**Background**

Survey offices, park rangers and search teams want long looks over ground that has no runway. Our dealers ask for an electric fixed-wing camera aircraft that they can sell, demonstrate and repair themselves. It flies from the catapult they already stock.

**Goals**

- Fly for 2.5 h at about 18 m/s, and dash at 30 m/s.
- Carry a day and thermal camera payload of up to 640 g. It must see all round, from the horizon to straight down.
- Land on rough grass at a sink rate of 1.5 m/s without harm to the camera.
- Keep a video and command link, and a separate backup link.
- Go together in the field with one hand tool.
- Let a dealer exchange a broken wing panel, tail panel or propeller, or the motor controller, with hand tools and no glue.

**Constraints**

- Take-off mass: 11.3 kg at most, with the heaviest payload.
- No packed piece longer than 1.7 m.
- The catapult pushes at two points, one on each side of the body, with hooks that adjust to its width. It gives up to 16 g and releases at 18 m/s.
- Flight load: 4 g.
- Air from -20 to +50 °C, strong sun, damp grass.
- Volume: 120 aircraft a year.
- Cost: €3,000 at most for the airframe and its assembly, without batteries, camera and bought electronics.
- Our shop mills, turns, laser-cuts, routs and assembles, and has electronics benches. Suppliers laminate composites, mould and form plastics, print nylon and metal, cast, forge, extrude, weld, and make rubber and foam parts.

# The design

**What the catapult, the grass and the clock ask for**

At 11.3 kg the aircraft weighs 111 N. The catapult pushes with 11.3 × 9.81 × 16 = 1,774 N, or 887 N a side. For the landing I allow 6 mm of give in the ground: 1.5² / (2 × 0.006) = 188 m/s², so I size for 20 g, or 2,220 N.

For the cruise I assume a lift-to-drag ratio of 11 and a drive efficiency near 0.6. That makes about 300 W, and 30 W more for radios and camera. 330 W for 2.5 h is 825 Wh. Two lithium-ion packs of 458 Wh give 916 Wh, used to nine tenths. They weigh 3.7 kg, a third of the aircraft, so they settle the layout.

The wing has 0.73 m². With a lift coefficient of 1.3 it stalls near 14 m/s, which leaves a fair margin at the 18 m/s release.

I put the propeller in the nose. A pusher behind the tail would carry the 0.39 kg motor 1.4 m further aft and move the balance by about 48 mm; the packs would have to go 150 mm forward to correct it. The blades fold back on the cowl for landing. The tail is a V, because two panels at 45 degrees stay clear of the grass and need only two servos.

**Landing on the place where the camera hangs**

To see all round, the head has to hang about 106 mm below the belly. Fixed there, it would need legs taller than that. A parachute adds mass I don't have. So the camera retracts behind a door.

A straight lift loses: the plate over the head tops out at height 153 (heights count from the camera's lowest point), and raised by 110 it would stand 11 mm inside the wing, which sits at 252, right under the spar and with no room for guides. Instead a cradle rocks the head 90 degrees aft into the bay. Its 30 mm lever needs a stroke of 2 × 30 × sin 45° = 42.4 mm, and a 21.3 mm crank gives 42.6. With the camera out the crank stands at dead centre; stowed, it rests 4 degrees past centre on a stop. Neither end loads the servo. Lifting 0.64 kg on a 0.1 m arm takes about 0.45 N m at the crank, and the servo is rated at 1.5.

The door swings down and forward on four links. I estimate 6 N of air load at 30 m/s on links 0.14 m long, or 0.8 N m at worst, against another 1.5 N m servo.

Two printed nylon skids stand about 4 mm below the shut door. They bear through the skin on pairs of 4 mm plywood keelsons, which are halved into the frames. The front pair takes about 1,620 N and the rear pair 600 N. There is no crush stroke, so the ground's give matters.

Pan is a hollow-shaft motor with a slip ring. Wind and acceleration ask about 0.03 N m of it, and it gives 0.08. The head is balanced on its tilt axis, where the motor gives 0.06 N m.

**A wing that comes apart**

At 4 g each half wing lifts 222 N, centred 0.60 m out: 133 N m at the middle. A two-part wing would put its joint there. I make three parts and joint the wing 572 mm out, where only 38 N m is left.

The centre spar is a 24 × 20 carbon tube (133,000 / 703 = 190 MPa). The outer spar, 19.9 × 17.5, slides 150 mm past the joint into its bore (38,000 / 311 = 122 MPa). In the middle joint the same small tube would see 428 MPa. A 6 mm pin, 86 mm ahead of the spar, sets each panel's angle.

Laminated skins would be lighter. But each aircraft has eight wing skins and two body halves, so that is 1,200 lay-ups a year, and the €3,000 rules them out. I thermoform PC-ABS: 0.9 mm on the wing, 1.2 mm on the body. The skins need backing, so routed foam ladders lie between the ribs, with gaps under 26 mm between their webs. Only ahead of the spar in the outermost bay, where the taper leaves the cutter room for fewer, are the gaps up to 40 mm. In sun the plastic grows far more than carbon. Each shell is therefore bonded to its spar at the root only, and slides on it elsewhere.

The pieces with bosses, sockets and double curves are printed PA12: hump, tail cone, fins, hatches, joint ribs. At 120 a year they don't repay moulds. Frames and the trays for batteries and motor controller are laser-cut plywood, sealed against damp. The ailerons are sawn from an extruded ABS profile.

The launch lugs are milled from 7075-T6, 5 mm thick. At the front screw the stress is 887 × 12 / 60 = 177 MPa. Two spigots pass through the skin to a 6 mm backing plate, so the screws clamp metal and no plastic.

**Drive and controls**

The motor gives 2.25 N m at the controller's 85 A limit, which is 1,530 W at 6,500 rpm. At 7,000 rpm a 20 g blade with its centre 130 mm out pulls 1.4 kN. The milled yoke holds each blade in line with its bolt.

At 30 m/s and full travel I estimate 0.45 N m at an aileron hinge and 0.3 N m at a ruddervator. Through horns of 35 and 20 mm and servo arms of 24 and 17 mm, that is 0.3 and 0.25 N m at the servos. They are rated at about 0.6.

**Air, leads and hands inside the body**

Cooling air enters the cowl and has to pass through or round the motor. It then crosses the controller and the power board, and leaves by holes along the boom's keel.

Leads run beside the camera bay and through holes in the frames. Plugs meet as wing and tail panels slide on; their sockets float in rubber, so they carry no flight load. Each radio has its own converter and each servo its own fuse. With a single feed, one blown fuse would take autopilot, servos and both radios. So two feeds, each with its own fuses, run down opposite sides of the body to the power board, and every converter draws from both, through a fuse and a diode for each. Pulling the arming plug isolates the motor and leaves the avionics on.

The shop builds the frames, bay and retraction as one skeleton, closes the body halves over it, then fits motor, door, camera and most electronics. For service, the controller's tray slides out once the motor is off. The power board is a drawer that comes out through the wing's seat. Autopilot and main radio lift out of the rear hatch.

**Check against the brief**

- **2.5 h at 18 m/s:** not shown: it asks 825 Wh, all of the packs' nine tenths, at an assumed 330 W and without the climb. Drag or drive losses must come down; the 330 W is to be tested with the coarser blades, above all with cells at -20 °C. Cells that cold give well under nine tenths, so in frost the packs must start warm and be kept warm in flight, shielded from the cooling air that flows past them.
- **30 m/s dash:** missed in level flight, as far as I can tell. Pitch times speed is 0.254 × 7,000 / 60 = 29.6 m/s, where little thrust is left. A coarser blade would ask for more than the controller's 85 A on the catapult. The blades must be coarser and shorter, which also clears the lens axis; their sizes are to be worked out and may cost endurance.
- **View:** the travel is met, with 360 degrees of pan, and with tilt from 25 degrees up to past straight down. Dead ahead and level, the blade tips just reach the lens axis. The cradle's servo lifts 640 g with 0.45 of its 1.5 N m.
- **Landing at 1.5 m/s:** to be tested. Hard ground gives less than 6 mm, so the skids need a layer that crushes, its depth to be worked out. The stowed camera's mounts are figured for 10 g and must be for 20.
- **Two links:** met in radios, converters, antennas and feeds: one blown feed fuse leaves both links, autopilot and servos working. Missed at the source, because both feeds start at the same two packs in parallel. A short in the packs' leads, or one in the motor controller that trips both packs' protection before the 100 A fuse blows, can still drop the aircraft on someone. How one feed outlasts such a short has to be worked out. Range to be tested.
- **One hand tool:** to be tested; it holds if the thumb screws' locking patches turn by hand. Four thumb screws hold the wing, and one 2.5 mm key locks all four panels. The rear thumb screws are reached with the door open and the camera out, so a stand comes with each aircraft: two laser-cut plywood cradles, under nose former and boom, that hold the belly 300 mm up. The open door lies under the front skid, so no cradle can stand there.
- **Dealer exchange:** met for wing panels, tail panels and propeller. Missed for the motor controller: it comes out on its tray, but its leads have no plugs beside it yet. The battery pair, the three phases and the throttle lead, which runs unbroken to the power board, must get them, and the nose needs room for them. An aileron goes with its panel, because its hinge rod is bonded.
- **11.3 kg:** missed. My sum is about 11.4 kg, the price of formed skins. At least 0.1 kg, plus what the other changes add, must come out of the 1.2 mm body skin; how thin it may be is to be tested. I also estimate the balance 10 mm ahead of where I want it. The packs would have to go 31 mm aft but have only 20, which their foam buffer fills, so the wing must move forward; how far is to be worked out.
- **1.7 m packed:** met; the body is about 1,540 mm.
- **Catapult:** on paper 16 g puts 177 MPa in the lugs and 280 in their backing plates, where 7075-T6 yields near 500; launch and release speed are to be tested.
- **4 g:** the spars hold on paper, at 190 MPa where lengthwise carbon fibre bears over 500; the whole wing is to be load-tested, above all the skins over the wide gaps in the outermost bay. There a skin buckles near 4 MPa, and sun and 4 g ask up to 6 nearer the root; the bay needs another web, or its own stress worked out.
- **-20 to +50 °C:** sliding shells and loose hinge ends allow for it, with 3 mm for the 2 a shell grows at 65 °C; to be tested in a chamber. The vents under the boom are open to damp grass, so the boards must be coated.
- **€3,000 at 120 a year:** not costed. Formed skins, printed nylon without moulds, laser-cut frames and bought tubes serve it.

**One shared source, 0.1 kg too many**

The model that follows has neither the stand nor any of the changes that are still to be worked out. The shared source, the balance, the outermost skins and the wing's load test hold up the first flight, the others only the sale.

design.py (build123d, millimetres) builds the pieces and their assembly, and ends with product, the parts list, where each made piece names the folder of its shop programs. Its other words: bodies: what moves as one, the first standing still; joins: how the copies of a body hold; joints: a tree, each at 0 in the pose drawn; stops: copies that meet at the end of a range; loops: pins that close a linkage; cables: drawn only; order: each copy with the way it comes from, and how far; show: about six seconds of the product at work; yearly: how many are made in a year; spec: the ratings, loads, sizes and flows of such a product; drives: what moves each axis; balances: it walks, flies, swims or balances. Part 1 of 5:

FILE: design.py
"""Electric fixed-wing camera aircraft with a V-tail and a retracting gimbal.

x points forward from the spinner's tip, y along the left wing, z up from the camera's lowest point.
A station is a distance behind the spinner's tip. Of each pair, copy 1 is the left one.
"""
import math
from functools import cache

from build123d import *


# ---- Fuselage
# station, half width, keel, top, fullness above and below the widest line, height of that line
HULL = [
    (39, 24, 278, 325, 2.0, 2.0, 302), (42, 32, 272, 329, 2.0, 2.0, 300), (49, 42, 260, 333, 2.0, 2.0, 297),
    (59, 50, 247, 336, 2.0, 2.0, 293), (72, 56, 235, 338, 2.1, 2.0, 289), (90, 62, 221, 340, 2.1, 2.0, 284),
    (117, 68, 206, 342, 2.1, 2.1, 277), (176, 78, 182, 343, 2.2, 2.4, 264), (250, 86, 156, 343, 2.4, 2.9, 250),
    (325, 89, 133, 342, 2.7, 3.5, 238), (420, 89, 117, 341, 3.0, 4.2, 229), (530, 89, 109, 339, 3.0, 4.6, 224),
    (600, 89, 107, 333, 2.8, 4.6, 222), (670, 89, 106, 319, 2.7, 4.6, 219), (750, 88, 106, 298, 2.7, 4.4, 214),
    (805, 87, 110, 285, 2.7, 3.9, 211), (850, 85, 116, 279, 2.6, 3.4, 211), (950, 79, 132, 274, 2.5, 2.7, 214),
    (1100, 66, 156, 271, 2.4, 2.3, 222), (1250, 51, 179, 267, 2.3, 2.2, 229), (1340, 41, 193, 265, 2.3, 2.2, 233),
    (1405, 33, 202, 264, 2.3, 2.1, 236), (1466, 26, 210, 263, 2.2, 2.0, 239), (1508, 20, 218, 262, 2.1, 2.0, 241),
    (1522, 16, 225, 260, 2.0, 2.0, 243), (1531, 10, 233, 254, 2.0, 2.0, 244), (1536, 3, 241, 247, 2.0, 2.0, 244)]
HULL_WALL = 1.2
HULL_DRAFT = 0.035  # each half leans 2 degrees from the centre seam
BOND, SKIN_PLAY = 0.08, 0.18  # glue line; room for the free side of a formed skin
COWL_JOINT = 117
RING_END, CONE_LAP = 132, 14
CONE_JOINT = 1325  # the tail cone is a piece of its own
SEAM = 0.4  # gap round what comes off
# Cuts through the fuselage, seen from the side: first and last station, height at each, corner radius, way of the opening
WING_SEAT = (470, 803, 252, 252, 14, 1)
CAMERA_BAY = (536, 751, 119, 119, 9, -1)
FRONT_HATCH = (291, 455, 335, 335, 8.5, 1)
REAR_HATCH = (848, 1043, 273, 267, 8.5, 1)
HATCH_SIZES = {FRONT_HATCH: (39, 39, 14, 36), REAR_HATCH: (34, 27, 6, 24)}  # the lid's half widths at front and back, its corners; half width of the way in
HATCH_LAND, HATCH_CORNER, COAMING_DEPTH, MAGNET_IN, MAGNET_Y, MAGNET_D, MAGNET_THICK = 19, 5, 4, 13, 14, 6, 2
FINGER_NOTCH = (18, 10, 5, 1.3)  # width, length, undercut, lip
GASKET, GASKET_SQUEEZE = 3, 1  # square foam cord round each lid's spigot
HUMP_ENDS, WING_SEAL = 1, (2, 6)  # added gap at each end of the hump; thickness and width of the foam in it
STRIP_WIDTH, STRIP_THICK, KEEL_WEB = 20, 1.2, (1.6, 7)  # lap under the centre seam; thickness and height of the keel's web
SKID_WIDTH = 40
FRONT_SKID = [(306, 0.9), (312, 1.2), (420, 2.2), (470, 4.4), (496, 11), (510, 12), (523, 0.9)]  # station, depth under the keel
REAR_SKID = [(764, 0.9), (772, 6.5), (805, 4.8), (864, 1.2), (868, 0.9)]
VENT_STATIONS, VENT_D = [*range(1080, 1200, 22), *range(1230, 1300, 22)], 14  # the cooling air leaves along the boom's keel
BAFFLE, MOTOR_SHROUD = 91, (60, 66)  # station of the wall that shuts the cowl; bore and mouth of the sleeve that leads the cooling air along the motor
COWL_SCREWS = [(105, 35), (105, -35), (108, 180)]  # station, angle from the top
COWL_INTAKE = ((21, 251), (26, 260), 16)  # middle, upper centre and width of each oval
LUG_STATION, LUG_TURN, LUG_PITCH = 555, 118, 30
LUG_LENGTH, LUG_WIDTH, LUG_THICK, LUG_EAR, LUG_ROUND = 52, 19, 5, 22, 9
LUG_EYE, LUG_EYE_Z, LUG_FILLET, LUG_HOLE = 8, 14.5, 3, 4.5
LUG_SPIGOT = (8, 1.8)  # round each screw, through the skin onto the backing plate
BACKING_WIDTH, BACKING_THICK, BACKING_TAIL, BACKING_DEPTH, BACKING_TOE = 14, 6, 24, 1.55, 0.4  # bedded in epoxy along the skin
ROD_ANTENNA_AT, MAST_AT = (976, 38), (1249, 0)
SMA_D, SMA_HOLE, SMA_THREAD = 6.35, 6.5, 11  # SMA socket, 1/4-36 UNS
MAST_SADDLE, ROD_SADDLE = (44, 20, 0, 3.5), (44, 26, 5, 5.5)  # length, width, shift outboard, depth
ANTENNA_PAD = (46, 3)

# Frames: station of the front face, thickness
NOSE_FORMER, WING_FRAME, BAY_FRAME, REAR_FRAME = (306, 4), (465, 5), (526, 5), (803, 5)
RACK_FORMER, BOOM_FORMER, TAIL_FORMER = (924, 3), (1060, 4), (1210, 4)
BAY_SILL, SILL_TOP, SILL_TAB = (754, 4), 140, (132, 10)  # behind the bay's opening, from cheek to cheek; the tab's middle and height
KEELSON_Y, KEELSON_THICK, KEELSON_NOSE, REAR_KEELSON_TOP = 15, 4, 376, 126  # a pair over each skid
FRONT_HALVING, REAR_HALVING = 131, 122  # heights at which they are halved into frames and sill
LONGERON_Y, LONGERON_Z, LONGERON_D = 75, 235, 8
DUCT_Y, DUCT_Z, DUCT_D = 77, 205, 13  # cable ways beside the cheeks
TAB, TAB_PLAY, DRAIN_D = 30, 0.15, 6
NOSE_TRAY_Z, BATTERY_TRAY_Z, AVIONICS_Z, SHELF_Z, TRAY_THICK = 232, 145, 186, 226, 4
NOSE_TRAY_WIDTH, TEE_NUT = 44, (4.2, 4.4, 12)  # barrel, its length, flange
DRAWER_WIDTH, DRAWER_HEIGHT, DRAWER_FLANGE, DRAWER_BOLT = 92, 64, 3, (30, 176)
DECK, SHELF_WIDTH = 2, 46
WING_PLATE, WING_PLATE_Z, WING_PLATE_THICK = (724, 764), 233, 5  # takes the rear wing screws and the wing's sockets
SEAT_PLUG_Y, SEAT_PLUG_Z = 24, 240
CHEEK_Y, CHEEK_THICK, CHEEK_Z, CHEEK_TABS = 66, 4, (122, 248), (160, 225)
CHEEK_HEELS = (20, 2), (40, 6)  # length and rise of the lower edge's ends, which clear the skin
FRONT_WING_SCREW, REAR_WING_SCREW, WING_SCREW_HOLE = (50, 308), (742, 45), 6.6  # y, z; station, y
# A pack holds two layers of 3 x 4 upright 21700 cells (21.6 x 70.2), with its protection board at one end
PACK, PACK_STATIONS, PAD_THICK, BATTERY_TRAY_WIDTH = (96, 67, 144), (360, 458), 3, 92
PACK_LOOP, BUFFER = (80, 16, 12), (60, 96, 20)  # lifting loop: length, width, height; foam behind the rear pack
STRAP_STATIONS, STRAP_WIDTH, STRAP_THICK = (360, 432), 20, 1.5
ARMING_Z, ARMING, ARMING_NOSE, TAP_FUSE, TAP_FUSE_X = 319, (56, 16, 30), (21, 10, 11), (4, 11, 9), (23, 17)  # a fuse for each avionics feed

# ---- Propeller drive
THRUST_Z, PROP_ANGLE = 302, 22
FIREWALL_STATION, FIREWALL_THICK = 107, 3
FIREWALL_BOLTS = [(45, 304), (-45, 304), (30, 250), (-30, 250)]
MOTOR_D, MOTOR_PCD, MOTOR_FRONT, STUD_TIP, MOTOR_VENT = 50, 30, 50, 11, 7
SPINNER = [(38, 22.5), (26, 20.8), (14, 16.2), (6, 10.7), (1, 3.5)]  # station, radius
SPINNER_BORES, SPINNER_HOLE = [(39.6, 29), (20, STUD_TIP)], 3.1  # diameter, station of the floor
SPINNER_SLOT, SPINNER_SLOT_END = 12.4, 22.5
# The cranks are the yoke's, so that each blade pulls straight on its bolt: 1.4 kN at 7000 rpm, 14 ahead of the hub, is 175 MPa in the yoke
YOKE_FRONT, YOKE_THICK, YOKE_SLOT = 23, 14, 6.2
YOKE_WIDTH, YOKE_EYE, YOKE_KNEES, YOKE_ROUND = 12, 4, (21, 17), 6
BLADE_STATION, BLADE_PIVOT, HEEL, DOG_AT, DOG_D = 16, 39, 5, 7.5, 2.5
CONING, FOLDS = 6, (79.5, 63.2)  # a blade may lean forward under thrust; folded, it lies on the cowl
BLADE_PIN, BLADE_PIN_HOLE = (3, 17), 3.02  # shoulder bolt
BLADE_PITCH = 254
# radius, chord, thickness
BLADE = [(44, 6, 6), (52, 14, 5.4), (68, 24, 4.4), (95, 33, 3.6), (130, 36, 3), (165, 32, 2.4), (200, 24, 1.8), (228, 15, 1.3), (246, 4, 0.8)]

# ---- Wing, in its own frame: x forward from the trailing edge, z up from the chord
TRAILING, TRAILING_Z, INCIDENCE = 797, 259, 1.3
ROOT, JOINT, TIP_JOINT = 94, 572, 1197  # the seams at the root and the tip are filled
PLAN = [(0, 321, 47), (286, 312, 44.5), (572, 303, 42), (700, 298, 41), (800, 289, 40), (900, 277, 38.3),
        (1000, 260, 36), (1100, 239, 33), (1197, 212, 29.3), (1275, 186, 25.6)]  # y, chord, height
# y, z, slope, trailing edge, chord, height
WINGLET = [(1197, 0, 0, 0, 212, 29.3), (1217, 3, 13, 2, 203, 26), (1237, 11, 27, 5, 192, 21), (1255, 23, 38, 8, 176, 16),
           (1272, 39, 44, 10, 153, 12), (1286, 54, 47, 11, 130, 8), (1295, 65, 48, 13, 109, 5), (1300, 72, 48, 24, 82, 2)]
ROOT_BLEND = [(55, 8), (68, 6), (78, 3), (85, 1.2), (90, 0.3), (ROOT, 0)]  # y, added height
SKIN, CREST, WEDGE, BACK_SLOPE, BELLY_SLOPE = 0.9, 0.3, 80, 0.232, 0.03
TENON, TIP_WALL = 12, 1.1
SPAR_X, SPAR_Z, CENTRE_SPAR_D, OUTER_SPAR_D, JOINER = 172, 16.5, 24, 19.9, 150
RIB_THICK, HINGE_RIB, END_RIB, ROOT_PEG = 3, 885, 1140, (60, 5, 5)  # the peg that clocks the root rib: x, z, diameter
CORE_WEB, CORE_PITCH, CORE_NOSE, CORE_END, CORE_CORNER = 3, 26, 10, 4, 6
SPAR_FLOAT = 3  # room for a shell to grow and shrink along its spar and hinge rod
SPAR_TAPER = (0.8, 4)  # lead-in of spars and joiners: depth, length
LEAD_WAY, COAX_WAY = (125, 11), (218, 17)
WEB_X, WEB_THICK, SHROUD = 84, 1.5, 75
HINGE_X, HINGE_Z, HINGE_ROD, HINGE_ROD_END = 72, 7, 3, 8
AILERON_SPAN, AILERON_NOSE, AILERON_SLOT, AILERON_SLOT_END = 619, 9.2, 7, 9
INCIDENCE_PIN, LATCH_X, LATCH_IN = (258, 13), 238, 10
PLUG, PLUG_COLLAR = (16, 7, 10), (19, 10, 8)  # panel plug; the rubber collar in which its socket floats
WING_ANTENNA_X, WING_ANTENNA_Y = 194, 394
PROBE_Y, PROBE_Z, PROBE_TIP, PROBE_MOUNT, PROBE_SCREWS = -525, -23, 372, (223, 272), (219, 276)
AERIAL_Y, AERIAL_OUT, AERIAL_LENGTH, AERIAL_D = 450, 10, 112, 1.5

# ---- Tail, in its own frame: x forward from the root's leading edge, y along the panel, z to the inner face
TAIL_ROOT, TAIL_TOE = (-1343, 31, 255), 0.115
FIN = [(0, 0, 201, 8.5), (465, 23, 184, 6.5)]  # y, leading and trailing edge (aft), half thickness
CAP = [(465, 23, 184, 6.5), (472, 25, 184, 6.3), (483, 38, 182, 5.7), (494, 58, 176, 4.8), (503, 84, 165, 3.6), (508, 108, 150, 2.2), (510, 120, 138, 1)]
FIN_ROOT, FIN_TOP, FIN_BACK, FIN_WALL = 4, 465, 122.5, 0.9
TAIL_HINGE, TAIL_HINGE_ROD = -130, 2
TAIL_FIT, HORN_HOLE = 0.05, 2.03  # reamed: play of the spar and of the hinge rod; the pushrod's hole
KNUCKLES, KNUCKLE_D = [(4, 20), (176, 184), (453, 465)], 7.6
END_PLAYS = (2.5, 0.5, 2.5)  # the middle knuckle locates the ruddervator; at the others it has room for heat (1.1 at 65 C) and the printer's scatter (0.8)
NOTCHES = [(low - play, high + play) for (low, high), play in zip(KNUCKLES, END_PLAYS)]
KEEPER, KEEPER_SCREW_X = (6.5, 3), TAIL_HINGE + 12  # width and thickness of the tab on the hinge rod; the rod lies dry in the knuckles, floats at its tip and pulls out
RUDDER_SPLIT = sum(KNUCKLES[1]) / 2
RUDDER_CORNER = (-168, 45)  # the root is cut back from this x to this y
TAIL_RODS = [(-45, 10, -28, 370), (-109, 5, -18, 60)]  # x, diameter, from, to
FIN_SPLIT, FIN_PEG, RUDDER_TONGUE = 251, (-105, 5, 8), (-156, 22, 2.2, 12)  # fin and ruddervator are bonded from two lengths with filled seams
FIN_RIBS, TAIL_PLUG_X = (85, 155, FIN_SPLIT - 1, FIN_SPLIT, 325, 395), -86
TAIL_TONGUE, TAIL_LOCK_Y, TAIL_LOCK_DROP = (-62, 10, 5, -23), -14, 13  # x, width, thickness, end; the screw that pins it
HORN_SCREWS, HORN_FOOT, HORN_THICK = [(-7, 7), (-7, -7), (-23, 0)], 1.6, 2.5
TAIL_BULKHEAD, TAIL_LEAD_WAY = (1384, 5), (215, 22)  # station, thickness; height, diameter

# ---- Servos, in their own frame: y along the shaft, the arm hangs toward -z
FLAT_SERVO, CAMERA_SERVO = (30, 29, 10, 8), (36, 34, 15, 9)  # length, height, thickness, shaft from the end
SERVO_SEAT, COVER_SIZE, COVER_AT, COVER_THICK = 6.4, (52, 58), (7, -12), 1.2
COVER_SCREWS = [(COVER_AT[0] + 20 * i, COVER_AT[1] + 23 * j) for i in (1, -1) for j in (1, -1)]
SERVO_WINDOW = (46, 52, 4)
AILERON_SERVO_AT, TAIL_SERVO_AT = (163, 850), (-85, 209, -1.5)
AILERON_ARM, TAIL_ARM = 24, 17
AILERON_HORN, TAIL_HORN = (-5, -35), (-5, -20)  # the rod's hole, from the hinge
HORN_SIDE, PUSHROD_D, PUSHROD_BEND, PUSHROD_HOOK, CLEVIS, CLEVIS_THREAD = 4.5, 2, 3, 8, 23, 8

# ---- Door
DOOR_LENGTH, DOOR_LIP, DOOR_WALL, DOOR_GAP = 214, 10, 1.3, 0.6
DOOR_RIBS, DOOR_RIB_THICK, DOOR_RIB_TOP = (34, 92, 128, 164, 201), 4, -5.5
DOOR_HORNS, DOOR_HORN_Y, DOOR_NOTCH, DOOR_SEAT_PLAY = DOOR_RIBS[:3], (56, 64, 68), 3, 0.3  # ribs whose ends lie in notches of the cheeks: foot, inside and outside
DOOR_MAGNET, DOOR_MAGNET_AT = (6, 3), (201, 31)
DOOR_SHUT, DOOR_OPEN, DOOR_TILT = (751, 118.4), (559, 100), 7.5  # station and height of its upper rear corner
DOOR_PINS = {"front": (75, -4), "rear": (18, 3)}  # from that corner
LINK_PIVOT_Z, LINK_Y, LINK_THICK, LINK_WIDTH = 215, {"front": 52, "rear": 61}, 2, 6
GOOSENECK = [(570, 101), (600, 107), (630, 127)]  # station, height
PAN_ROOM = 57
PIN_D, PIN_GRIP, PIN_HEAD, PIN_GROOVE, PIN_END = 2.95, 5.5, (5.5, 1.2), (2.3, 0.65), 1  # DIN 6799 2.3
PIN_HOLE, CLOSE_HOLE, PIVOT_HOLE, PRINTED_PLAY = 3.1, 3, 5.1, 0.25
BUSH_D, BUSH_SHOULDER, BUSH_JOURNAL, BUSH_BORE = 4.95, 9, 2.4, 3.2

# ---- Camera
# The crank stands at dead centre with the camera out, and presses the cradle on two buffers; stowed, it lies past centre on a stop
CRADLE_PIVOT, LEVER, CRANK, OVER_CENTRE, CAMERA_ROD = (585, 160), 30, 21.3, 4, 34
CRADLE_TOE, CRADLE_BUFFER, CRADLE_BUFFER_AT, BUFFER_SQUEEZE = 13, (10, 3), (18, -11), 0.5
# The gimbal hangs by its plate in four two-part grommets of 36 N/mm, 90 N m/rad in pitch: its weight when stowed, or the air at 30 m/s, tilts it 0.3 degrees, and it has room for 5.
# Stowed, it lies down on a rest from 3 g; 10 g tilts it 2.2 degrees, with 0.9 MPa in the grommets and 3.4 N m on the pan bearings
GROMMET, GROMMET_PITCH, GROMMET_WASHER = [(10, 3.5), (6, 1)], (50, 36), (10, 3.2, 0.8)  # diameter and height of a half's flange and spigot
GIMBAL_PLATE_THICK = 2 * GROMMET[1][1]
REST_R, REST_GAP, GIMBAL_PLATE_EAR = 33, 0.5, 6
LEVER_CHEEK, LEVER_GRIP, LEVER_FORK = 3, 8.9, 14
STRAP_AT, STRAP_PITCH = (9, -9), 44  # on the cradle servo
BRACKET_BOLTS = [(44 * i, z) for i in (1, -1) for z in (138, 228)]
SHAFT_D, SHAFT_GRIP, SHAFT_GROOVE, SHAFT_END = 3.95, 72.4, (3.2, 0.65), 1.2  # DIN 6799 3.2
CRADLE_BUSH = (4, 6, 6, 9, 1)  # bore, outside, length, flange, its thickness
CRADLE_HALF = 28.8
GIMBAL_AT, TILT = (608, 53), 24
BASE_R, BASE_Z, PAN_MOTOR_D, PAN_TOP, PAN_PCD, CRADLE_THICK = 41, (61, 71), 42, 91, 30, 4
ARM_WIDTH, ARM_DROP, ARM_Y, HUB_D, HUB_Y = 50, 11, (30, 34, 40), 32, 50
ARM_SCREWS = [(16.5 * i, z) for i in (1, -1) for z in (55, 63)]
ARM_COVER_SCREWS = [(16.5, 19), (-16.5, 19)]
HEAD, HEAD_HALF, HEAD_WALL, HEAD_SEAM = (-30, 26, -49, 33), 28, 1.6, 12  # back, face, bottom, top
WINDOW_Z, WINDOW_D, WINDOW_DOME, LENS_Z, LENS_PITCH, LENS_D = 3, 38, 4, -35, 17, 11
TRUNNION_ENDS = (44, -39)
TILT_BEARING, TILT_MOTOR = (10, 19, 5), (16, 28, 8)  # bearing 6800; rotor, stator, length
SLIP_RING_D = 12.5
HEAT_SINK, HEAT_SINK_BASE, HEAT_SINK_Z = (40, 50, 10), 2, -17.5  # width, length, height; it lies on the camera block, in a trough down the head's back
BLOCK_BACK, BLOCK_UNDERSIDE, GYRO = -20, -14, (12, 12, 2)

# ---- Electrics
BOARD, BOARD_STATION, BOARD_HOLES, POST = (118, 84, 1.6), 863, (110, 76), 6
AUTOPILOT_STATION, AUTOPILOT_HOLES, DAMPER = 892, 30.5, [(7, 3.2), (4.5, 1.6), (7, 3.2)]
RADIO_STATION, RADIO, BACKUP_Z, BACKUP = 966, (76, 44, 24), 146, (56, 36, 12)
RECEIVER_STATION, RECEIVER_Z, RECEIVER = 690, 288, (44, 44, 13)
SENSOR_STATION, SENSOR_Z, SENSOR = 766, 276, (24, 18, 7)
CONTROLLER_STATION, CONTROLLER = 215, (88, 42, 22)
BOARD_PLUGS = {"battery": (51, 22), "second feed": (51, -22), "throttle": (53, 4), "door": (44, -37), "cradle": (31, -37), "left aileron": (17, 37), "right aileron": (9, -37), "left tail": (-16, 37), "right tail": (-16, -37),
               "autopilot": (-54, 1), "radio": (-39, 37), "camera": (-29, 37), "backup": (-39, -37), "sensors": (-29, -37)}
PILOT_22, PILOT_29 = 1.7, 2.3  # pilot holes of tapping screws
LEAD_IN = 0.3


# ======== Helpers

def steps(a, b, count):
    return [a + (b - a) * k / count for k in range(count + 1)]


def between(rows, at):
    """The row at `at`, on curves that pass through the given rows and never overshoot them."""
    k = min(max(sum(r[0] <= at for r in rows) - 1, 0), len(rows) - 2)

    def slope(i, c):
        p, q = ((rows[j + 1][c] - rows[j][c]) / (rows[j + 1][0] - rows[j][0]) for j in (max(i - 1, 0), min(i, len(rows) - 2)))
        return 2 * p * q / (p + q) if p * q > 0 else 0
    h = rows[k + 1][0] - rows[k][0]
    return [blend(rows[k][c], h * slope(k, c), rows[k + 1][c], h * slope(k + 1, c), (at - rows[k][0]) / h) for c in range(1, len(rows[0]))]


def blend(a, rise_a, b, rise_b, t):
    return (1 + 2 * t) * (1 - t) ** 2 * a + t * (1 - t) ** 2 * rise_a + t * t * (3 - 2 * t) * b + t * t * (t - 1) * rise_b


def curve(points):
    return Edge.make_spline([Vector(p) for p in points], parameters=list(range(len(points))))


def outline(a, b):
    """A closed wire: out along the points a, and back along the points b."""
    gaps = [Edge.make_line(p, q) for p, q in ((a[-1], b[-1]), (b[0], a[0])) if (Vector(p) - Vector(q)).length > 1e-6]
    return Wire([curve(a), curve(b[::-1]), *gaps])


def rod(a, b, d):
    way = Vector(b) - Vector(a)
    return Solid.make_cylinder(d / 2, way.length, Plane(a, z_dir=way))


def slot_way(x, y0, y1, z, d):
    """A hole along y that is 0.8 longer in x, for the second of two pins."""
    return block(x - 0.4, x + 0.4, y0, y1, z - d / 2, z + d / 2).fuse(*(rod((x + dx, y0, z), (x + dx, y1, z), d) for dx in (0.4, -0.4)))


def block(x0, x1, y0, y1, z0, z1):
    return Solid.make_box(abs(x1 - x0), abs(y1 - y0), abs(z1 - z0), Plane((min(x0, x1), min(y0, y1), min(z0, z1))))


def flank(y):
    """A side view's plane (x, z); it extrudes toward -y."""
    return Plane((0, y, 0), x_dir=(1, 0, 0), z_dir=(0, -1, 0))


def across(station):
    """A cross section's plane (y, z); it extrudes forward."""
    return Plane((-station, 0, 0), x_dir=(0, 1, 0), z_dir=(1, 0, 0))


def level(z):
    return Plane.XY.offset(z)


def aim(point, way):
    return Plane(point, z_dir=way).location


def spot(place, x=0, y=0, z=0):
    return (place * Pos(x, y, z)).position


def opposite(place, flip="y"):
    """The same place on the other side, for a piece that is mirrored, or symmetric, across its own axis `flip`."""
    p = Plane(place)
    origin, x, z = (Vector(v.X, -v.Y, v.Z) for v in (p.origin, p.x_dir, p.z_dir))
    return Plane(origin, x_dir=-x if flip == "x" else x, z_dir=-z if flip == "z" else z).location


def pair(*places, flip="y"):
    return [*places, *(opposite(p, flip) for p in places)]


def mirrored(left):
    with BuildPart() as right:
        add(mirror(left, Plane.XZ, mode=Mode.PRIVATE))
    return right.part


def on_circle(pcd, first=45):
    return [(pcd / 2 * math.cos(a), pcd / 2 * math.sin(a)) for a in map(math.radians, range(first, 360, 90))]


def corners(length, width):
    return [(length / 2 * i, width / 2 * j) for i in (1, -1) for j in (1, -1)]


# ======== The fuselage's surface

def hull_normal(station, turn):
    along = hull_point(station + 0.5, turn) - hull_point(station - 0.5, turn)
    return along.cross(hull_point(station, turn - 0.1) - hull_point(station, turn + 0.1)).normalized()


@cache
def hull_point(station, turn, inset=0.0):
    """The point `turn` degrees from the top, `inset` under the skin."""
    width, keel, top, full_top, full_keel, mid = between(HULL, station)
    c, s = math.cos(math.radians(turn)), math.sin(math.radians(turn))
    full, high = (full_top, top - mid) if c > 0 else (full_keel, mid - keel)
    r = (abs(c) ** full + abs(s) ** full) ** (-1 / full)
    point = Vector(-station, width * r * s, mid + (high - HULL_DRAFT * width * r * abs(s)) * r * c)
    if not inset:
        return point
    n = hull_normal(station, turn)
    out = Vector(0, n.Y, n.Z) * (1 if n.Y * s + n.Z * c > 0 else -1)
    return point - out * (inset / out.length ** 2)


def on_hull(station, turn):
    """A place on the skin: z points out, x forward."""
    point, n = hull_point(station, turn), hull_normal(station, turn)
    n = n if n.dot(point - hull_point(station, turn, 1)) > 0 else -n
    return Plane(point, x_dir=Vector(1, 0, 0) - n * n.X, z_dir=n).location


def hull_side(station, inset=0.0):
    return [hull_point(station, turn, inset) for turn in steps(0, 180, 20)]


def both_sides(points):
    return outline(points, [Vector(p.X, -p.Y, p.Z) for p in points])


def hull_body(stations, inset=0.0):
    return Solid.make_loft([both_sides(hull_side(s, inset)) for s in stations])


HALF_STATIONS = steps(101, 1349, 52)
LINING = HULL_WALL + BOND


def cut_place(cut):
    """The middle of a cut's floor."""
    first, last, z_first, z_last = cut[:4]
    return Pos(-(first + last) / 2, 0, (z_first + z_last) / 2) * Rot(0, -math.degrees(math.atan2(z_first - z_last, last - first)), 0)


def cut_body(cut, less=0.0, depth=110):
    first, last, _, _, radius, way = cut
    with BuildPart() as room:
        with BuildSketch(Plane.XZ), Locations((0, way * depth / 2)):
            RectangleRounded(last - first - 2 * less, depth - 2 * less, radius - less)
        extrude(amount=150, both=True)
    return cut_place(cut) * room.part


# ======== The wing's and the tail's surfaces

def foil_z(x, chord, high, side):
    """Height of the upper (1) or lower (-1) surface: round nose, straight back, flat underside."""
    back, crest, wedge = max(chord - x, 0), chord * (1 - CREST), min(WEDGE, 0.38 * chord)
    if side < 0:
        return -(SKIN + BELLY_SLOPE * min(1, 0.4 + high / 45) * x) * (1 - math.exp(-back / 14)) ** 0.5
    slope = min(BACK_SLOPE, 1.2 * high / crest)
    if x <= wedge:
        return SKIN + slope * x
    if x <= crest:
        return blend(SKIN + slope * wedge, slope * (crest - wedge), high, 0, (x - wedge) / (crest - wedge))
    round_nose = (1 - (1 - back / (chord - crest)) ** 2) ** 0.5
    return high * round_nose * (0.75 + 0.25 * round_nose)


def foil(chord, high, side, aft=0.0, inset=0.0, y=0.0):
    """Points from the leading edge to x = aft, `inset` under the surface."""
    points = [Vector(chord - inset, y, 0)]
    for s in steps(0, 1, 22)[1:]:
        x = chord - (chord - aft) * s * s
        z = foil_z(x, chord, high, side)
        slope = math.atan2(abs(z) - abs(foil_z(x + 0.01, chord, high, side)), 0.01)
        points.append(Vector(x - inset * math.sin(slope), y, z - side * inset * math.cos(slope)) if s < 1 else Vector(x, y, z - side * inset / math.cos(slope)))
    return points


def wing_side(y, side, aft=0.0, inset=0.0):
    return foil(*between(PLAN, abs(y)), side, aft, inset, y)


def wing_section(y, aft=0.0, inset=0.0):
    return outline(wing_side(y, 1, aft, inset), wing_side(y, -1, aft, inset))


def wing_body(y0, y1, aft=0.0, inset=0.0):
    return Solid.make_loft([wing_section(y, aft, inset) for y in (y0, y1)])


def room_section(chord, high, aft, wall, y=0.0):
    """The hollow of a printed wing piece, with a blunt nose."""
    roof = foil(chord, high, 1, aft, wall, y)[3:]
    return outline(roof, [(p.X, y, foil_z(p.X, chord, high, -1) + wall) for p in roof])


def wing_room(y0, y1, aft, wall):
    return Solid.make_loft([room_section(*between(PLAN, y), aft, wall, y) for y in (y0, y1)])


def under_wing(x, y):
    """A place on the flat underside: z points into the wing."""
    return Pos(x, y, -SKIN - BELLY_SLOPE * x) * Rot(0, math.degrees(math.atan(BELLY_SLOPE)), 0)


def tail_half(t, half):
    return (half - 0.15) * (2.969 * t ** 0.5 - 1.26 * t - 3.516 * t ** 2 + 2.843 * t ** 3 - 1.036 * t ** 4) + 0.5 * t


def tail_section(y, lead, trail, half, front=0.0, back=None, thinner=0.0):
    """A symmetric section from `front` behind its leading edge to `back`."""
    chord = trail - lead
    spots = [front + ((back or trail) - lead - front) * s * s for s in steps(0, 1, 14)]
    return outline(*([(-lead - u, y, side * (tail_half(u / chord, half) - thinner * (u > 0))) for u in spots] for side in (1, -1)))


def fin_body(y0, y1, **trim):
    return Solid.make_loft([tail_section(y, *between(FIN, y), **trim) for y in (y0, y1)])


def rudder_nose(y):
    lead, trail, half = between(FIN, y)
    return tail_half((-TAIL_HINGE - lead) / (trail - lead), half)


def rudder_body(y0, y1, less=0.0):
    """Round nose and flat flanks; with `less`, the room inside."""
    sections = []
    for y in (y0, y1):
        r, length = rudder_nose(y), between(FIN, y)[1] + TAIL_HINGE
        edge = 0.5 if not less else less + 0.5
        end = TAIL_HINGE - length * (r - edge) / (r - 0.5)
        top, bottom = (TAIL_HINGE, y, r - less), (TAIL_HINGE, y, less - r)
        nose = Edge.make_three_point_arc(top, (TAIL_HINGE + r - less, y, 0), bottom)
        sections.append(Wire([nose, *Wire.make_polygon([bottom, (end, y, -0.5), (end, y, 0.5), top], close=False).edges()]))
    return Solid.make_loft(sections, True)


# ======== Places

WING = Pos(-TRAILING, 0, TRAILING_Z) * Rot(0, -INCIDENCE, 0)
TAIL = Plane(TAIL_ROOT, x_dir=(1, TAIL_TOE, 0), z_dir=(TAIL_TOE, -1, 1)).location
PROP = Pos(0, 0, THRUST_Z) * Rot(PROP_ANGLE, 0, 0)
BLADE_HINGES = [PROP * Rot(turn, 0, 0) * Pos(-BLADE_STATION, BLADE_PIVOT, 0) for turn in (0, 180)]
BACKING = on_hull(LUG_STATION, LUG_TURN) * Pos(0, 0, -BACKING_DEPTH - BACKING_THICK / 2) * Rot(0, BACKING_TOE, 0) * Pos(0, 0, -BACKING_THICK / 2)
LUG = BACKING * Pos(0, 0, BACKING_THICK + LUG_SPIGOT[1])
FLIP = Rot(180, 0, 0)
AILERON = WING * Pos(HINGE_X, HINGE_RIB + RIB_THICK / 2 - 1, HINGE_Z)
AILERON_SERVO_IN_WING = under_wing(*AILERON_SERVO_AT) * Pos(0, 0, SERVO_SEAT - SKIN_PLAY)
AILERON_SERVO, TAIL_SERVO = WING * AILERON_SERVO_IN_WING, TAIL * Pos(*TAIL_SERVO_AT)
AILERON_HORN_AT = WING * Pos(HINGE_X, AILERON_SERVO_AT[1] + HORN_SIDE, HINGE_Z)
TAIL_HORN_AT = TAIL * Pos(TAIL_HINGE, TAIL_SERVO_AT[1] + HORN_SIDE, 0)
HORN_Y = TAIL_SERVO_AT[1] + HORN_SIDE
HORN_SEAT = Pos(0, 0, -rudder_nose(HORN_Y) - 0.03) * Rot(0, math.degrees(math.atan2(rudder_nose(HORN_Y) - 0.5, between(FIN, HORN_Y)[1] + TAIL_HINGE)), 0)


def linkage(servo, arm, horn_at, hole):
    """The pushrod's place, at the servo arm's pin, and its length to the horn."""
    pin, eye = spot(servo, z=-arm), spot(horn_at, hole[0], -HORN_SIDE, hole[1])
    return Plane(pin, x_dir=pin - eye, z_dir=(pin - eye).cross(Plane(servo).y_dir)).location, (pin - eye).length


AILERON_ROD, AILERON_ROD_LENGTH = linkage(AILERON_SERVO, AILERON_ARM, AILERON_HORN_AT, AILERON_HORN)
TAIL_ROD, TAIL_ROD_LENGTH = linkage(TAIL_SERVO, TAIL_ARM, TAIL_HORN_AT, TAIL_HORN)

DOOR = Pos(-DOOR_OPEN[0], 0, DOOR_OPEN[1]) * Rot(0, -DOOR_TILT, 0)


def door_link(which):
    """A link's pivot, as far from its pin with the door open as with it shut; the open pin; the swing between."""
    x, z = DOOR_PINS[which]
    opened, shut = spot(DOOR, x, 0, z), Vector(x - DOOR_SHUT[0], 0, z + DOOR_SHUT[1])
    middle, chord = (opened + shut) / 2, opened - shut
    pivot = Vector(middle.X - (LINK_PIVOT_Z - middle.Z) * chord.Z / chord.X, 0, LINK_PIVOT_Z)
    return pivot, opened, (opened - pivot).get_angle(shut - pivot)


FRONT_PIVOT, FRONT_PIN, DOOR_SWING = door_link("front")
REAR_PIVOT, REAR_PIN, _ = door_link("rear")
DOOR_SERVO = Pos(FRONT_PIVOT.X, LINK_Y["front"] - 1, LINK_PIVOT_Z)
DISC_SCREWS = [(0, 7), (0, -7)]

CRADLE = Pos(-CRADLE_PIVOT[0], 0, CRADLE_PIVOT[1])
LEVER_PIN = spot(CRADLE * Rot(0, -45, 0), z=LEVER)
CRANK_PIN = LEVER_PIN + Vector(CAMERA_ROD, 0, 0)
CRANK_AXIS, CRANK_SWING = CRANK_PIN + Vector(CRANK, 0, 0), 180 + OVER_CENTRE
CRANK_Y, ROD_Y, LEVER_Y = -3.5, -1.7, 0.6
CRANK_SERVO = Plane(CRANK_AXIS + Vector(0, CRANK_Y, 0), x_dir=(0, 0, 1), z_dir=(-1, 0, 0)).location
GIMBAL = Pos(-GIMBAL_AT[0], 0, GIMBAL_AT[1])
CAMERA = GIMBAL * Rot(0, TILT, 0)
GIMBAL_SEAT = GIMBAL * Pos(0, 0, PAN_TOP + GIMBAL_PLATE_THICK + GROMMET[0][1])  # the cradle's underside
REST = GIMBAL * Pos(REST_R, 0, BASE_Z[1] + REST_GAP + CRADLE_BUFFER[1])
TRAY_TOP, SHELF_TOP = AVIONICS_Z + DECK, SHELF_Z + DECK
BOARD_AT = Pos(-BOARD_STATION, 0, TRAY_TOP + POST)
AUTOPILOT_AT = Pos(-AUTOPILOT_STATION, 0, SHELF_TOP + POST)
RADIO_AT, BACKUP_AT = Pos(-RADIO_STATION, 0, SHELF_TOP + POST), across(REAR_FRAME[0]).location * Pos(0, BACKUP_Z, 0)
RECEIVER_AT, SENSOR_AT = Location((-RECEIVER_STATION, 0, RECEIVER_Z), (0, 0, 90)), Location((-SENSOR_STATION, 0, SENSOR_Z), (0, 0, 90))
CONTROLLER_AT = Pos(-CONTROLLER_STATION, 0, NOSE_TRAY_Z + TRAY_THICK)
PACK_Z = BATTERY_TRAY_Z + TRAY_THICK + PAD_THICK
AERIAL = WING * Pos(between(PLAN, AERIAL_Y)[0] + AERIAL_OUT, AERIAL_Y, 3)
SOCKETS = [on_hull(*MAST_AT), *pair(on_hull(*ROD_ANTENNA_AT)), *pair(WING * under_wing(WING_ANTENNA_X, WING_ANTENNA_Y) * FLIP)]
SOCKET_DEPTHS = [MAST_SADDLE[3], *[ROD_SADDLE[3]] * 2, *[SKIN + BOND + ANTENNA_PAD[1]] * 2]
SERVO_STRAP = CRANK_SERVO * Pos(*STRAP_AT, CAMERA_SERVO[2] / 2)
ARMING_AT = across(WING_FRAME[0]).location * Pos(0, ARMING_Z, 0)
TAIL_LOCK = spot(TAIL, TAIL_TONGUE[0], TAIL_LOCK_Y)
SEAT_PLUGS = [Plane((-REAR_WING_SCREW[0], y, SEAT_PLUG_Z), x_dir=(0, 1, 0), z_dir=(1, 0, 0)).location for y in (SEAT_PLUG_Y, -SEAT_PLUG_Y, 0)]
CORE = under_wing(0, 0)
VENTS = [on_hull(station, 180) for station in VENT_STATIONS]


def plug_pocket(size, depth=12):
    return block(-size[0] / 2 - 0.1, size[0] / 2 + 0.1, -depth, depth, -size[1] / 2 - 0.1, size[1] / 2 + 0.1)


def servo_lugs(size):
    length, height, _, shaft = size
    return [(length / 2 - shaft + way * (length / 2 + 3), -4 - height / 2) for way in (1, -1)]


def ears(size):
    """Where a boxed unit is screwed down."""
    return [(way * (size[0] / 2 + 5), 0) for way in (1, -1)]


HUMP_EARS = [place * Pos(*ear) for place, size in ((RECEIVER_AT, RECEIVER), (SENSOR_AT, SENSOR)) for ear in ears(size)]


# ======== Fuselage

@cache
def make_fuselage_left():
    with BuildPart() as half:
        add(Solid.make_loft([outline(hull_side(s), hull_side(s, HULL_WALL)) for s in HALF_STATIONS]))
        add(block(-COWL_JOINT, BOND - CONE_JOINT, BOND, 100, 90, 360), mode=Mode.INTERSECT)
        add([cut_body(cut) for cut in (WING_SEAT, CAMERA_BAY, FRONT_HATCH, REAR_HATCH)], mode=Mode.SUBTRACT)
        add([place * rod((0, 0, 3), (0, 0, -4), d) for place, d in FUSELAGE_HOLES], mode=Mode.SUBTRACT)
    return half.part


FUSELAGE_HOLES = [(LUG * Pos(way * LUG_PITCH / 2, 0, 0), LUG_SPIGOT[0] + 0.5) for way in (1, -1)] + [(place, SMA_HOLE) for place in SOCKETS[:2]]
FUSELAGE_HOLES += [(place, VENT_D) for place in VENTS]


def make_fuselage_right():
    return mirrored(make_fuselage_left())


def make_cowl():
    """All the air from the intakes has to pass through the motor, or through the ring of 5 round its bell, to reach the firewall."""
    stations = [39, 41, 44, 48, 53, *steps(59, COWL_JOINT - SEAM, 9)]
    ((y0, z0), (y1, z1), width), (bore, mouth) = COWL_INTAKE, MOTOR_SHROUD
    with BuildPart() as cowl:
        add(hull_body(stations))
        add(hull_body([40.5, *stations[2:-1], COWL_JOINT + 1], HULL_WALL), mode=Mode.SUBTRACT)
        add(rod((-38, 0, THRUST_Z), (-44, 0, THRUST_Z), 42), mode=Mode.SUBTRACT)
        with BuildSketch(across(BAFFLE - 1)):
            for side in (1, -1):
                SlotCenterPoint((side * y0, z0), (side * y1, z1), width)
        extrude(amount=70, mode=Mode.SUBTRACT)
        add(hull_body(stations[-7:], HULL_WALL / 2) & block(-BAFFLE, -BAFFLE - HULL_WALL, -80, 80, 200, 360))
        add(rod((-BAFFLE, 0, THRUST_Z), (-mouth, 0, THRUST_Z), bore + 2 * HULL_WALL))
        add(rod((-BAFFLE - HULL_WALL, 0, THRUST_Z), (-mouth, 0, THRUST_Z), bore), mode=Mode.SUBTRACT)
        add([on_hull(*at) * rod((0, 0, 2), (0, 0, -3), 3.4) for at in COWL_SCREWS], mode=Mode.SUBTRACT)
    return cowl.part


def make_nose_ring():
    """Laps inside cowl and fuselage, and carries the firewall"""
    face = FIREWALL_STATION + FIREWALL_THICK
    tabs = [on_hull(*at) * Pos(-2, 0, 0) * rod((0, 0, 2), (0, 0, -7.5), 13) for at in COWL_SCREWS]
    bosses = [rod((-face, y, z), (-face - 9, y, z), 11) for y, z in FIREWALL_BOLTS]
    with BuildPart() as ring:
        add(hull_body(steps(96, RING_END, 6), LINING))
        add(hull_body(steps(face + 3, RING_END + 2, 3), LINING + 2).cut(*tabs, *bosses), mode=Mode.SUBTRACT)
        add(block(-90, -face, -80, 80, 190, 350).cut(*tabs), mode=Mode.SUBTRACT)
        with BuildSketch(across(face + 4)):
            with Locations((0, THRUST_Z - 1)):
                RectangleRounded(56, 46, 16)
            with Locations((0, 276)):
                RectangleRounded(100, 30, 12)
            with Locations((0, NOSE_TRAY_Z + 18)):  # the nose tray slides out through here
                RectangleRounded(NOSE_TRAY_WIDTH + 1, 37, 1)
            with Locations((0, NOSE_TRAY_Z)):
                RectangleRounded(9, 18, 2)
        extrude(amount=4, mode=Mode.SUBTRACT)
        add([rod((-face, y, z), (-face - 10, y, z), 5) for y, z in FIREWALL_BOLTS], mode=Mode.SUBTRACT)
        add([on_hull(*at) * rod((0, 0, 2), (0, 0, -9), 4) for at in COWL_SCREWS], mode=Mode.SUBTRACT)
    return ring.part


def make_firewall():
    """Motor face: four M4 on a 30 circle, with the motor's vents between them"""
    with BuildPart() as plate:
        with BuildSketch():
            Polygon((-52, 298), (-35, 243), (-21, NOSE_TRAY_Z - 5), (21, NOSE_TRAY_Z - 5), (35, 243), (52, 298), (52, 311), (14, 327), (-14, 327), (-52, 311), align=None)
            fillet(vertices(), 6)
            with Locations(FIREWALL_BOLTS, [(y, THRUST_Z + z) for y, z in on_circle(MOTOR_PCD)]):
                Circle(4.5 / 2, mode=Mode.SUBTRACT)
            with Locations((0, THRUST_Z), (31, 291), (-31, 291)):
                Circle(7, mode=Mode.SUBTRACT)
            with Locations([(y, THRUST_Z + z) for y, z in on_circle(MOTOR_PCD, 0)]):
                Circle(MOTOR_VENT / 2, mode=Mode.SUBTRACT)
            with Locations((0, 268)):
                RectangleRounded(60, 20, 8, mode=Mode.SUBTRACT)
            with Locations((0, NOSE_TRAY_Z + TRAY_THICK / 2)):
                Rectangle(TAB + 2 * TAB_PLAY, TRAY_THICK + 2 * TAB_PLAY, mode=Mode.SUBTRACT)
        extrude(amount=FIREWALL_THICK)
    return plate.part


def hull_face(rim):
    return Face(outline(*([(side * p.Y, p.Z, 0) for p in rim] for side in (-1, 1))))


def frame_rim(frame):
    station, thick = frame
    mid = between(HULL, station)[-1]
    return [min(two, key=lambda p: math.hypot(p.Y, p.Z - mid)) for two in zip(hull_side(station, LINING), hull_side(station + thick, LINING))]

def frame_plate(frame, top=400, bottom=0, windows=(), holes=(), slots=(), notched=False):
    """A plywood frame that fits inside the skin: windows (y, z, width, height, radius), holes (y, z, d), slots (y, z, width, height)"""
    (station, thick), rim = frame, frame_rim(frame)
    with BuildPart() as plate:
        with BuildSketch():
            add(hull_face(rim))
            with Locations((0, top + 100), (0, bottom - 100)):
                Rectangle(300, 200, mode=Mode.SUBTRACT)
            for y, z, width, height, radius in windows:
                with Locations({(y, z), (-y, z)}):
                    RectangleRounded(width, height, radius, mode=Mode.SUBTRACT)
            for y, z, d in holes:
                with Locations({(y, z), (-y, z)}):
                    Circle(d / 2, mode=Mode.SUBTRACT)
            for y, z, width, height in slots:
                with Locations({(y, z), (-y, z)}):
                    Rectangle(width + TAB_PLAY, height + TAB_PLAY, mode=Mode.SUBTRACT)
            if not bottom:
                with Locations([(side * rim[-3].Y, rim[-3].Z) for side in (1, -1)]):
                    Circle(DRAIN_D / 2, mode=Mode.SUBTRACT)
            if notched:  # for the backing plates of the launch lugs
                notch = [spot(BACKING, LUG_STATION - station - thick / 2, way * (BACKING_WIDTH + TAB_PLAY) / 2, z) for way, z in ((1, -BOND), (-1, -BOND), (-1, 12), (1, 12))]
                for side in (1, -1):
                    Polygon(*[(side * p.Y, p.Z) for p in notch][::side], align=None, mode=Mode.SUBTRACT)
        extrude(amount=thick, dir=(0, 0, 1))
    return plate.part


WAYS = [(LONGERON_Y, LONGERON_Z, LONGERON_D + 0.2), (DUCT_Y - 3, DUCT_Z, DUCT_D)]
CHEEK_SLOTS = [(CHEEK_Y + CHEEK_THICK / 2, z, CHEEK_THICK, 14) for z in CHEEK_TABS]


def tray_slot(z):
    return 0, z + TRAY_THICK / 2, TAB, TRAY_THICK


def keelson_slot(top):
    """Open downward, so that a landing presses the keelson home."""
    return KEELSON_Y + KEELSON_THICK / 2, top - 20, KEELSON_THICK, 40 - TAB_PLAY


def make_nose_former():
    return frame_plate(NOSE_FORMER, 270, windows=[(0, 190, 100, 54, 18), (44, 245, 36, 26, 10)], holes=WAYS, slots=[tray_slot(NOSE_TRAY_Z), tray_slot(BATTERY_TRAY_Z)])


def make_wing_frame():
    holes = [*WAYS, (*FRONT_WING_SCREW, WING_SCREW_HOLE), (58, 268, 20), (58, 178, 22), (ears(ARMING)[0][0], ARMING_Z, 3.6)]
    windows = [(0, PACK_Z + PACK[2] / 2 + 1, 80, PACK[2] + 6, 3), (0, PACK_Z + PACK[2] + 2, PACK_LOOP[1] + 8, 2 * PACK_LOOP[2], 3)]
    return frame_plate(WING_FRAME, windows=windows, holes=holes, slots=[(0, BATTERY_TRAY_Z + 4, BATTERY_TRAY_WIDTH, 8), keelson_slot(FRONT_HALVING)], notched=True)


def make_bay_frame():
    holes = [WAYS[0], (DUCT_Y, DUCT_Z - 5, DUCT_D - 2)] + [(y, z, TEE_NUT[0]) for y, z in BRACKET_BOLTS if y > 0]
    slots = [*CHEEK_SLOTS, tray_slot(BATTERY_TRAY_Z), keelson_slot(FRONT_HALVING)]
    return frame_plate(BAY_FRAME, WING_SEAT[2] - 2, windows=[(0, 190, 30, 50, 10)], holes=holes, slots=slots, notched=True)


def make_rear_frame():
    holes = [(LONGERON_Y, LONGERON_Z, LONGERON_D + 0.2), (DUCT_Y, DUCT_Z - 5, DUCT_D - 2), (*DRAWER_BOLT, TEE_NUT[0]), (ears(BACKUP)[0][0], BACKUP_Z, TEE_NUT[0])]
    windows = [(0, AVIONICS_Z + DRAWER_HEIGHT / 2, DRAWER_WIDTH + 2, DRAWER_HEIGHT, 1), (55, 140, 16, 20, 6)]
    return frame_plate(REAR_FRAME, windows=windows, holes=holes, slots=[*CHEEK_SLOTS, keelson_slot(REAR_KEELSON_TOP)])


def make_bay_sill():
    """Stiffens the bay's rear edge, and hands the rear skid's load to the cheeks: 17 MPa in a 20 g landing"""
    rim, (y, z, width, height) = frame_rim(BAY_SILL), keelson_slot(REAR_HALVING)
    with BuildPart() as sill:
        with BuildSketch():
            with Locations((0, SILL_TOP - 30)):
                Rectangle(2 * CHEEK_Y, 60)
            with Locations((0, SILL_TAB[0])):
                Rectangle(2 * (CHEEK_Y + CHEEK_THICK), SILL_TAB[1])
            add(hull_face(rim), mode=Mode.INTERSECT)
            with Locations((y, z), (-y, z)):
                Rectangle(width + TAB_PLAY, height + TAB_PLAY, mode=Mode.SUBTRACT)
        extrude(amount=BAY_SILL[1], dir=(0, 0, 1))
    return sill.part


def belly_z(station, y):
    """Height of the glue line inside the belly, y from the seam."""
    return between([(p.Y, p.Z) for p in hull_side(station, LINING)[:-8:-1]], y)[0]


def keelson(first, last, top, notches):
    """A plywood beam bonded on the belly; notches in its upper edge: first and last station, floor"""
    foot = [(-station, belly_z(station, KEELSON_Y + KEELSON_THICK)) for station in steps(first, last, 8)]
    with BuildPart() as beam:
        with BuildSketch():
            with BuildLine():
                Spline(foot)
                Polyline(foot[-1], (-last, top), (-first, top), foot[0])
            make_face()
            for start, end, floor in notches:
                with Locations((-(start + end) / 2, floor + 10)):
                    Rectangle(end - start + TAB_PLAY, 20, mode=Mode.SUBTRACT)
        extrude(amount=KEELSON_THICK, dir=(0, 0, 1))
    return beam.part


def make_front_keelson():
    """From the front skid into wing frame, bay frame and battery tray; the pair takes 1620 N of a 20 g landing at 18 MPa."""
    straps = [(station - STRAP_WIDTH / 2 - 2, station + STRAP_WIDTH / 2 + 2, BATTERY_TRAY_Z - STRAP_THICK - 1) for station in STRAP_STATIONS[1:]]
    frames = [(frame[0], sum(frame), FRONT_HALVING) for frame in (WING_FRAME, BAY_FRAME)]
    return keelson(KEELSON_NOSE, sum(BAY_FRAME), BATTERY_TRAY_Z, straps + frames)


def make_rear_keelson():
    """From the rear skid into sill and rear frame; the pair takes 600 N of a 20 g landing at 16 MPa."""
    return keelson(BAY_SILL[0], sum(REAR_FRAME), REAR_KEELSON_TOP, [(BAY_SILL[0], sum(BAY_SILL), REAR_HALVING)])


def make_rack_former():
    """A cross-bar that carries the end of the drawer and the front of the shelf; leads and cooling air pass through it."""
    return frame_plate(RACK_FORMER, SHELF_Z, AVIONICS_Z - 8, windows=[(38, 208, 64, 22, 8)], slots=[tray_slot(AVIONICS_Z)])


def make_boom_former():
    windows = [(0, 203, 100, 34, 14), (0, 170, 44, 16, 7), (0, 248, 60, 22, 10)]
    return frame_plate(BOOM_FORMER, windows=windows, slots=[tray_slot(SHELF_Z)])


def make_tail_former():
    """Flat above and below, where the seam's strips pass."""
    return frame_plate(TAIL_FORMER, 264, 178, windows=[(0, 208, 60, 32, 14), (0, 245, 46, 22, 9)])


def make_wing_plate():
    """Between the cheeks. The rear wing screws go up through its slots, which let the hump grow with heat"""
    (first, last), (station, y) = WING_PLATE, REAR_WING_SCREW
    with BuildPart() as plate:
        with BuildSketch():
            with Locations((-(first + last) / 2, 0)):
                Rectangle(last - first, 2 * CHEEK_Y)
                Rectangle(TAB, 2 * (CHEEK_Y + CHEEK_THICK))
            with Locations((-station, y), (-station, -y)):
                SlotCenterToCenter(3, WING_SCREW_HOLE, mode=Mode.SUBTRACT)
            with Locations([(p.position.X, p.position.Y) for p in SEAT_PLUGS]):
                Rectangle(PLUG_COLLAR[1] + TAB_PLAY, PLUG_COLLAR[0] + TAB_PLAY, mode=Mode.SUBTRACT)
        extrude(amount=WING_PLATE_THICK)
    return plate.part


def wing_seal(station):
    """Foam on a frame, over which the hump's end closes"""
    thick, width = WING_SEAL
    with BuildPart() as seal:
        with BuildSketch():
            add(hull_face(hull_side(station, LINING)))
            add(hull_face(hull_side(station, LINING + width)), mode=Mode.SUBTRACT)
            with Locations((0, WING_SEAT[2] + WING_SEAT[4] - 100)):
                Rectangle(300, 200, mode=Mode.SUBTRACT)
        extrude(amount=thick, dir=(0, 0, 1))
    return seal.part


def make_front_wing_seal():
    return wing_seal(WING_SEAT[0])


def make_rear_wing_seal():
    return wing_seal(WING_SEAT[1])


def skin_stations(first, last):
    return [station for station in HALF_STATIONS if first - 50 < station < last + 50]


def seam_strip(first, last, way, *more, web=False):
    """What lies under the skin from station to station, along the back (1) or the keel (-1): a strip that both halves lap, and the shapes `more`."""
    stations, mid = skin_stations(first, last), between(HULL, first)[-1]
    zones = [(STRIP_WIDTH, STRIP_THICK), KEEL_WEB] if web else [(STRIP_WIDTH, STRIP_THICK)]
    shapes = [block(-first, -last, -width / 2, width / 2, mid, mid + way * 150) - hull_body(stations, LINING + depth) for width, depth in zones]
    return hull_body(stations, LINING) & Part() + [*shapes, *more]


def keel(first, last, web):
    with BuildPart() as strip:
        add(seam_strip(first + TAB_PLAY, last - TAB_PLAY, -1, web=web))
    return strip.part


def make_nose_keel():
    return keel(RING_END, NOSE_FORMER[0], True)


def make_rear_keel():
    return keel(sum(REAR_FRAME), BOOM_FORMER[0], True)


def make_tail_keel():
    with BuildPart() as strip:
        add(keel(sum(BOOM_FORMER), CONE_JOINT - CONE_LAP, False))
        add([place * rod((0, 0, 3), (0, 0, -6), VENT_D) for place in VENTS], mode=Mode.SUBTRACT)
    return strip.part


def skid(rows):
    """A wear shoe over the keel's seam. The aircraft lands on the two, which stand 4 under the shut door and bear through the skin on the keelsons"""
    first, last = rows[0][0], rows[-1][0]
    sole = [(-station, between(HULL, station)[1] - between(rows[1:-1], station)[0]) for station in steps(rows[1][0], rows[-2][0], 24)]
    ends = [(-station, between(HULL, station)[1] + rise) for station, rise in ((last, -rows[-1][1]), (last, 8), (first, 8), (first, -rows[0][1]))]
    with BuildPart() as shoe:
        with BuildSketch(Plane.XZ):
            with BuildLine():
                Spline(sole)
                Polyline(sole[-1], *ends, sole[0])
            make_face()
        extrude(amount=SKID_WIDTH / 2, both=True)
        add(hull_body(skin_stations(first, last), -BOND), mode=Mode.SUBTRACT)
    return shoe.part


def make_front_skid():
    return skid(FRONT_SKID)


def make_rear_skid():
    return skid(REAR_SKID)


def tray(first, last, width, tabs, holes=(), windows=()):
    """A plywood tray between two stations, with a tab at each end"""
    with BuildPart() as plate:
        with BuildSketch():
            with Locations((-(first + last) / 2, 0)):
                Rectangle(last - first, width)
            with Locations((-(first - tabs[0] + last + tabs[1]) / 2, 0)):
                Rectangle(last - first + sum(tabs), TAB)
            for x, y in holes:
                with Locations((x, y)):
                    Circle(3.4 / 2, mode=Mode.SUBTRACT)
            for x, y, length, across_tray in windows:
                with Locations((x, y)):
                    RectangleRounded(length, across_tray, min(length, across_tray) / 3, mode=Mode.SUBTRACT)
        extrude(amount=TRAY_THICK)
    return plate.part


def make_nose_tray():
    """Shut in between nose former and firewall: with the motor off, it slides out with the controller."""
    holes = [(x - CONTROLLER_STATION, y) for x, y in ears(CONTROLLER)]
    windows = [(-CONTROLLER_STATION, 0, 70, 24), (-138, 0, 30, 24)]
    return tray(FIREWALL_STATION + FIREWALL_THICK, NOSE_FORMER[0], NOSE_TRAY_WIDTH, (FIREWALL_THICK, NOSE_FORMER[1]), holes, windows)


def make_battery_tray():
    slots = [(-s, side * (PACK[1] + STRAP_THICK) / 2, STRAP_WIDTH + 4, 4) for s in STRAP_STATIONS for side in (1, -1)]
    return tray(sum(NOSE_FORMER), BAY_FRAME[0], BATTERY_TRAY_WIDTH, (NOSE_FORMER[1], BAY_FRAME[1]), windows=slots + [(-s, 0, 64, 2 * KEELSON_Y) for s in PACK_STATIONS])


def make_battery_pad():
    with BuildPart() as pad:
        with BuildSketch():
            RectangleRounded(2 * PACK[0], PACK[1] - 4, 5)
        extrude(amount=PAD_THICK)
    return pad.part


def make_battery_buffer():
    """Takes the packs' push at the launch into the bay frame"""
    width, height, thick = BUFFER
    with BuildPart() as buffer:
        with BuildSketch():
            RectangleRounded(width, height, 5)
            with Locations((0, -8)):
                RectangleRounded(20, 36, 8, mode=Mode.SUBTRACT)
        extrude(amount=thick)
    return buffer.part


def make_cheek():
    """Side of the camera bay. It carries the door's pivots; notches in its lower edge take the shut door's horns, upward and aft"""
    first, last, (low, high) = sum(BAY_FRAME), REAR_FRAME[0], CHEEK_Z
    (front_run, front_rise), (back_run, back_rise) = CHEEK_HEELS
    reach, seat = DOOR_RIB_THICK / 2 + DOOR_SEAT_PLAY, low + DOOR_NOTCH
    with BuildPart() as cheek:
        with BuildSketch():
            Polygon((-last, high), (-last, low + back_rise), (back_run - last, low), (-first - front_run, low), (-first, low + front_rise), (-first, high), align=None)
            with Locations([(x - DOOR_SHUT[0], 0) for x in DOOR_HORNS]):
                Polygon((-reach, seat), (-reach, low), (reach + 2 * DOOR_NOTCH, low), (reach, seat), align=None, mode=Mode.SUBTRACT)
            with Locations((-BAY_SILL[0] - BAY_SILL[1] / 2, SILL_TAB[0])):
                Rectangle(BAY_SILL[1] + TAB_PLAY, SILL_TAB[1] + TAB_PLAY, mode=Mode.SUBTRACT)
            with Locations([(-(first + last) / 2, z) for z in CHEEK_TABS]):
                Rectangle(last - first + BAY_FRAME[1] + REAR_FRAME[1], 14)
            for station, z, length, height in ((594, 171, 96, 58), (722, 185, 128, 76), (552, 222, 20, 24)):
                with Locations((-station, z)):
                    RectangleRounded(length, height, min(length, height) / 3, mode=Mode.SUBTRACT)
            with Locations([(p.X, p.Z) for p in (FRONT_PIVOT, REAR_PIVOT)]):
                Circle(3.2 / 2, mode=Mode.SUBTRACT)
            with Locations((-sum(WING_PLATE) / 2, WING_PLATE_Z + WING_PLATE_THICK / 2)):
                Rectangle(TAB + TAB_PLAY, WING_PLATE_THICK + TAB_PLAY, mode=Mode.SUBTRACT)
        extrude(amount=CHEEK_THICK)
    return cheek.part
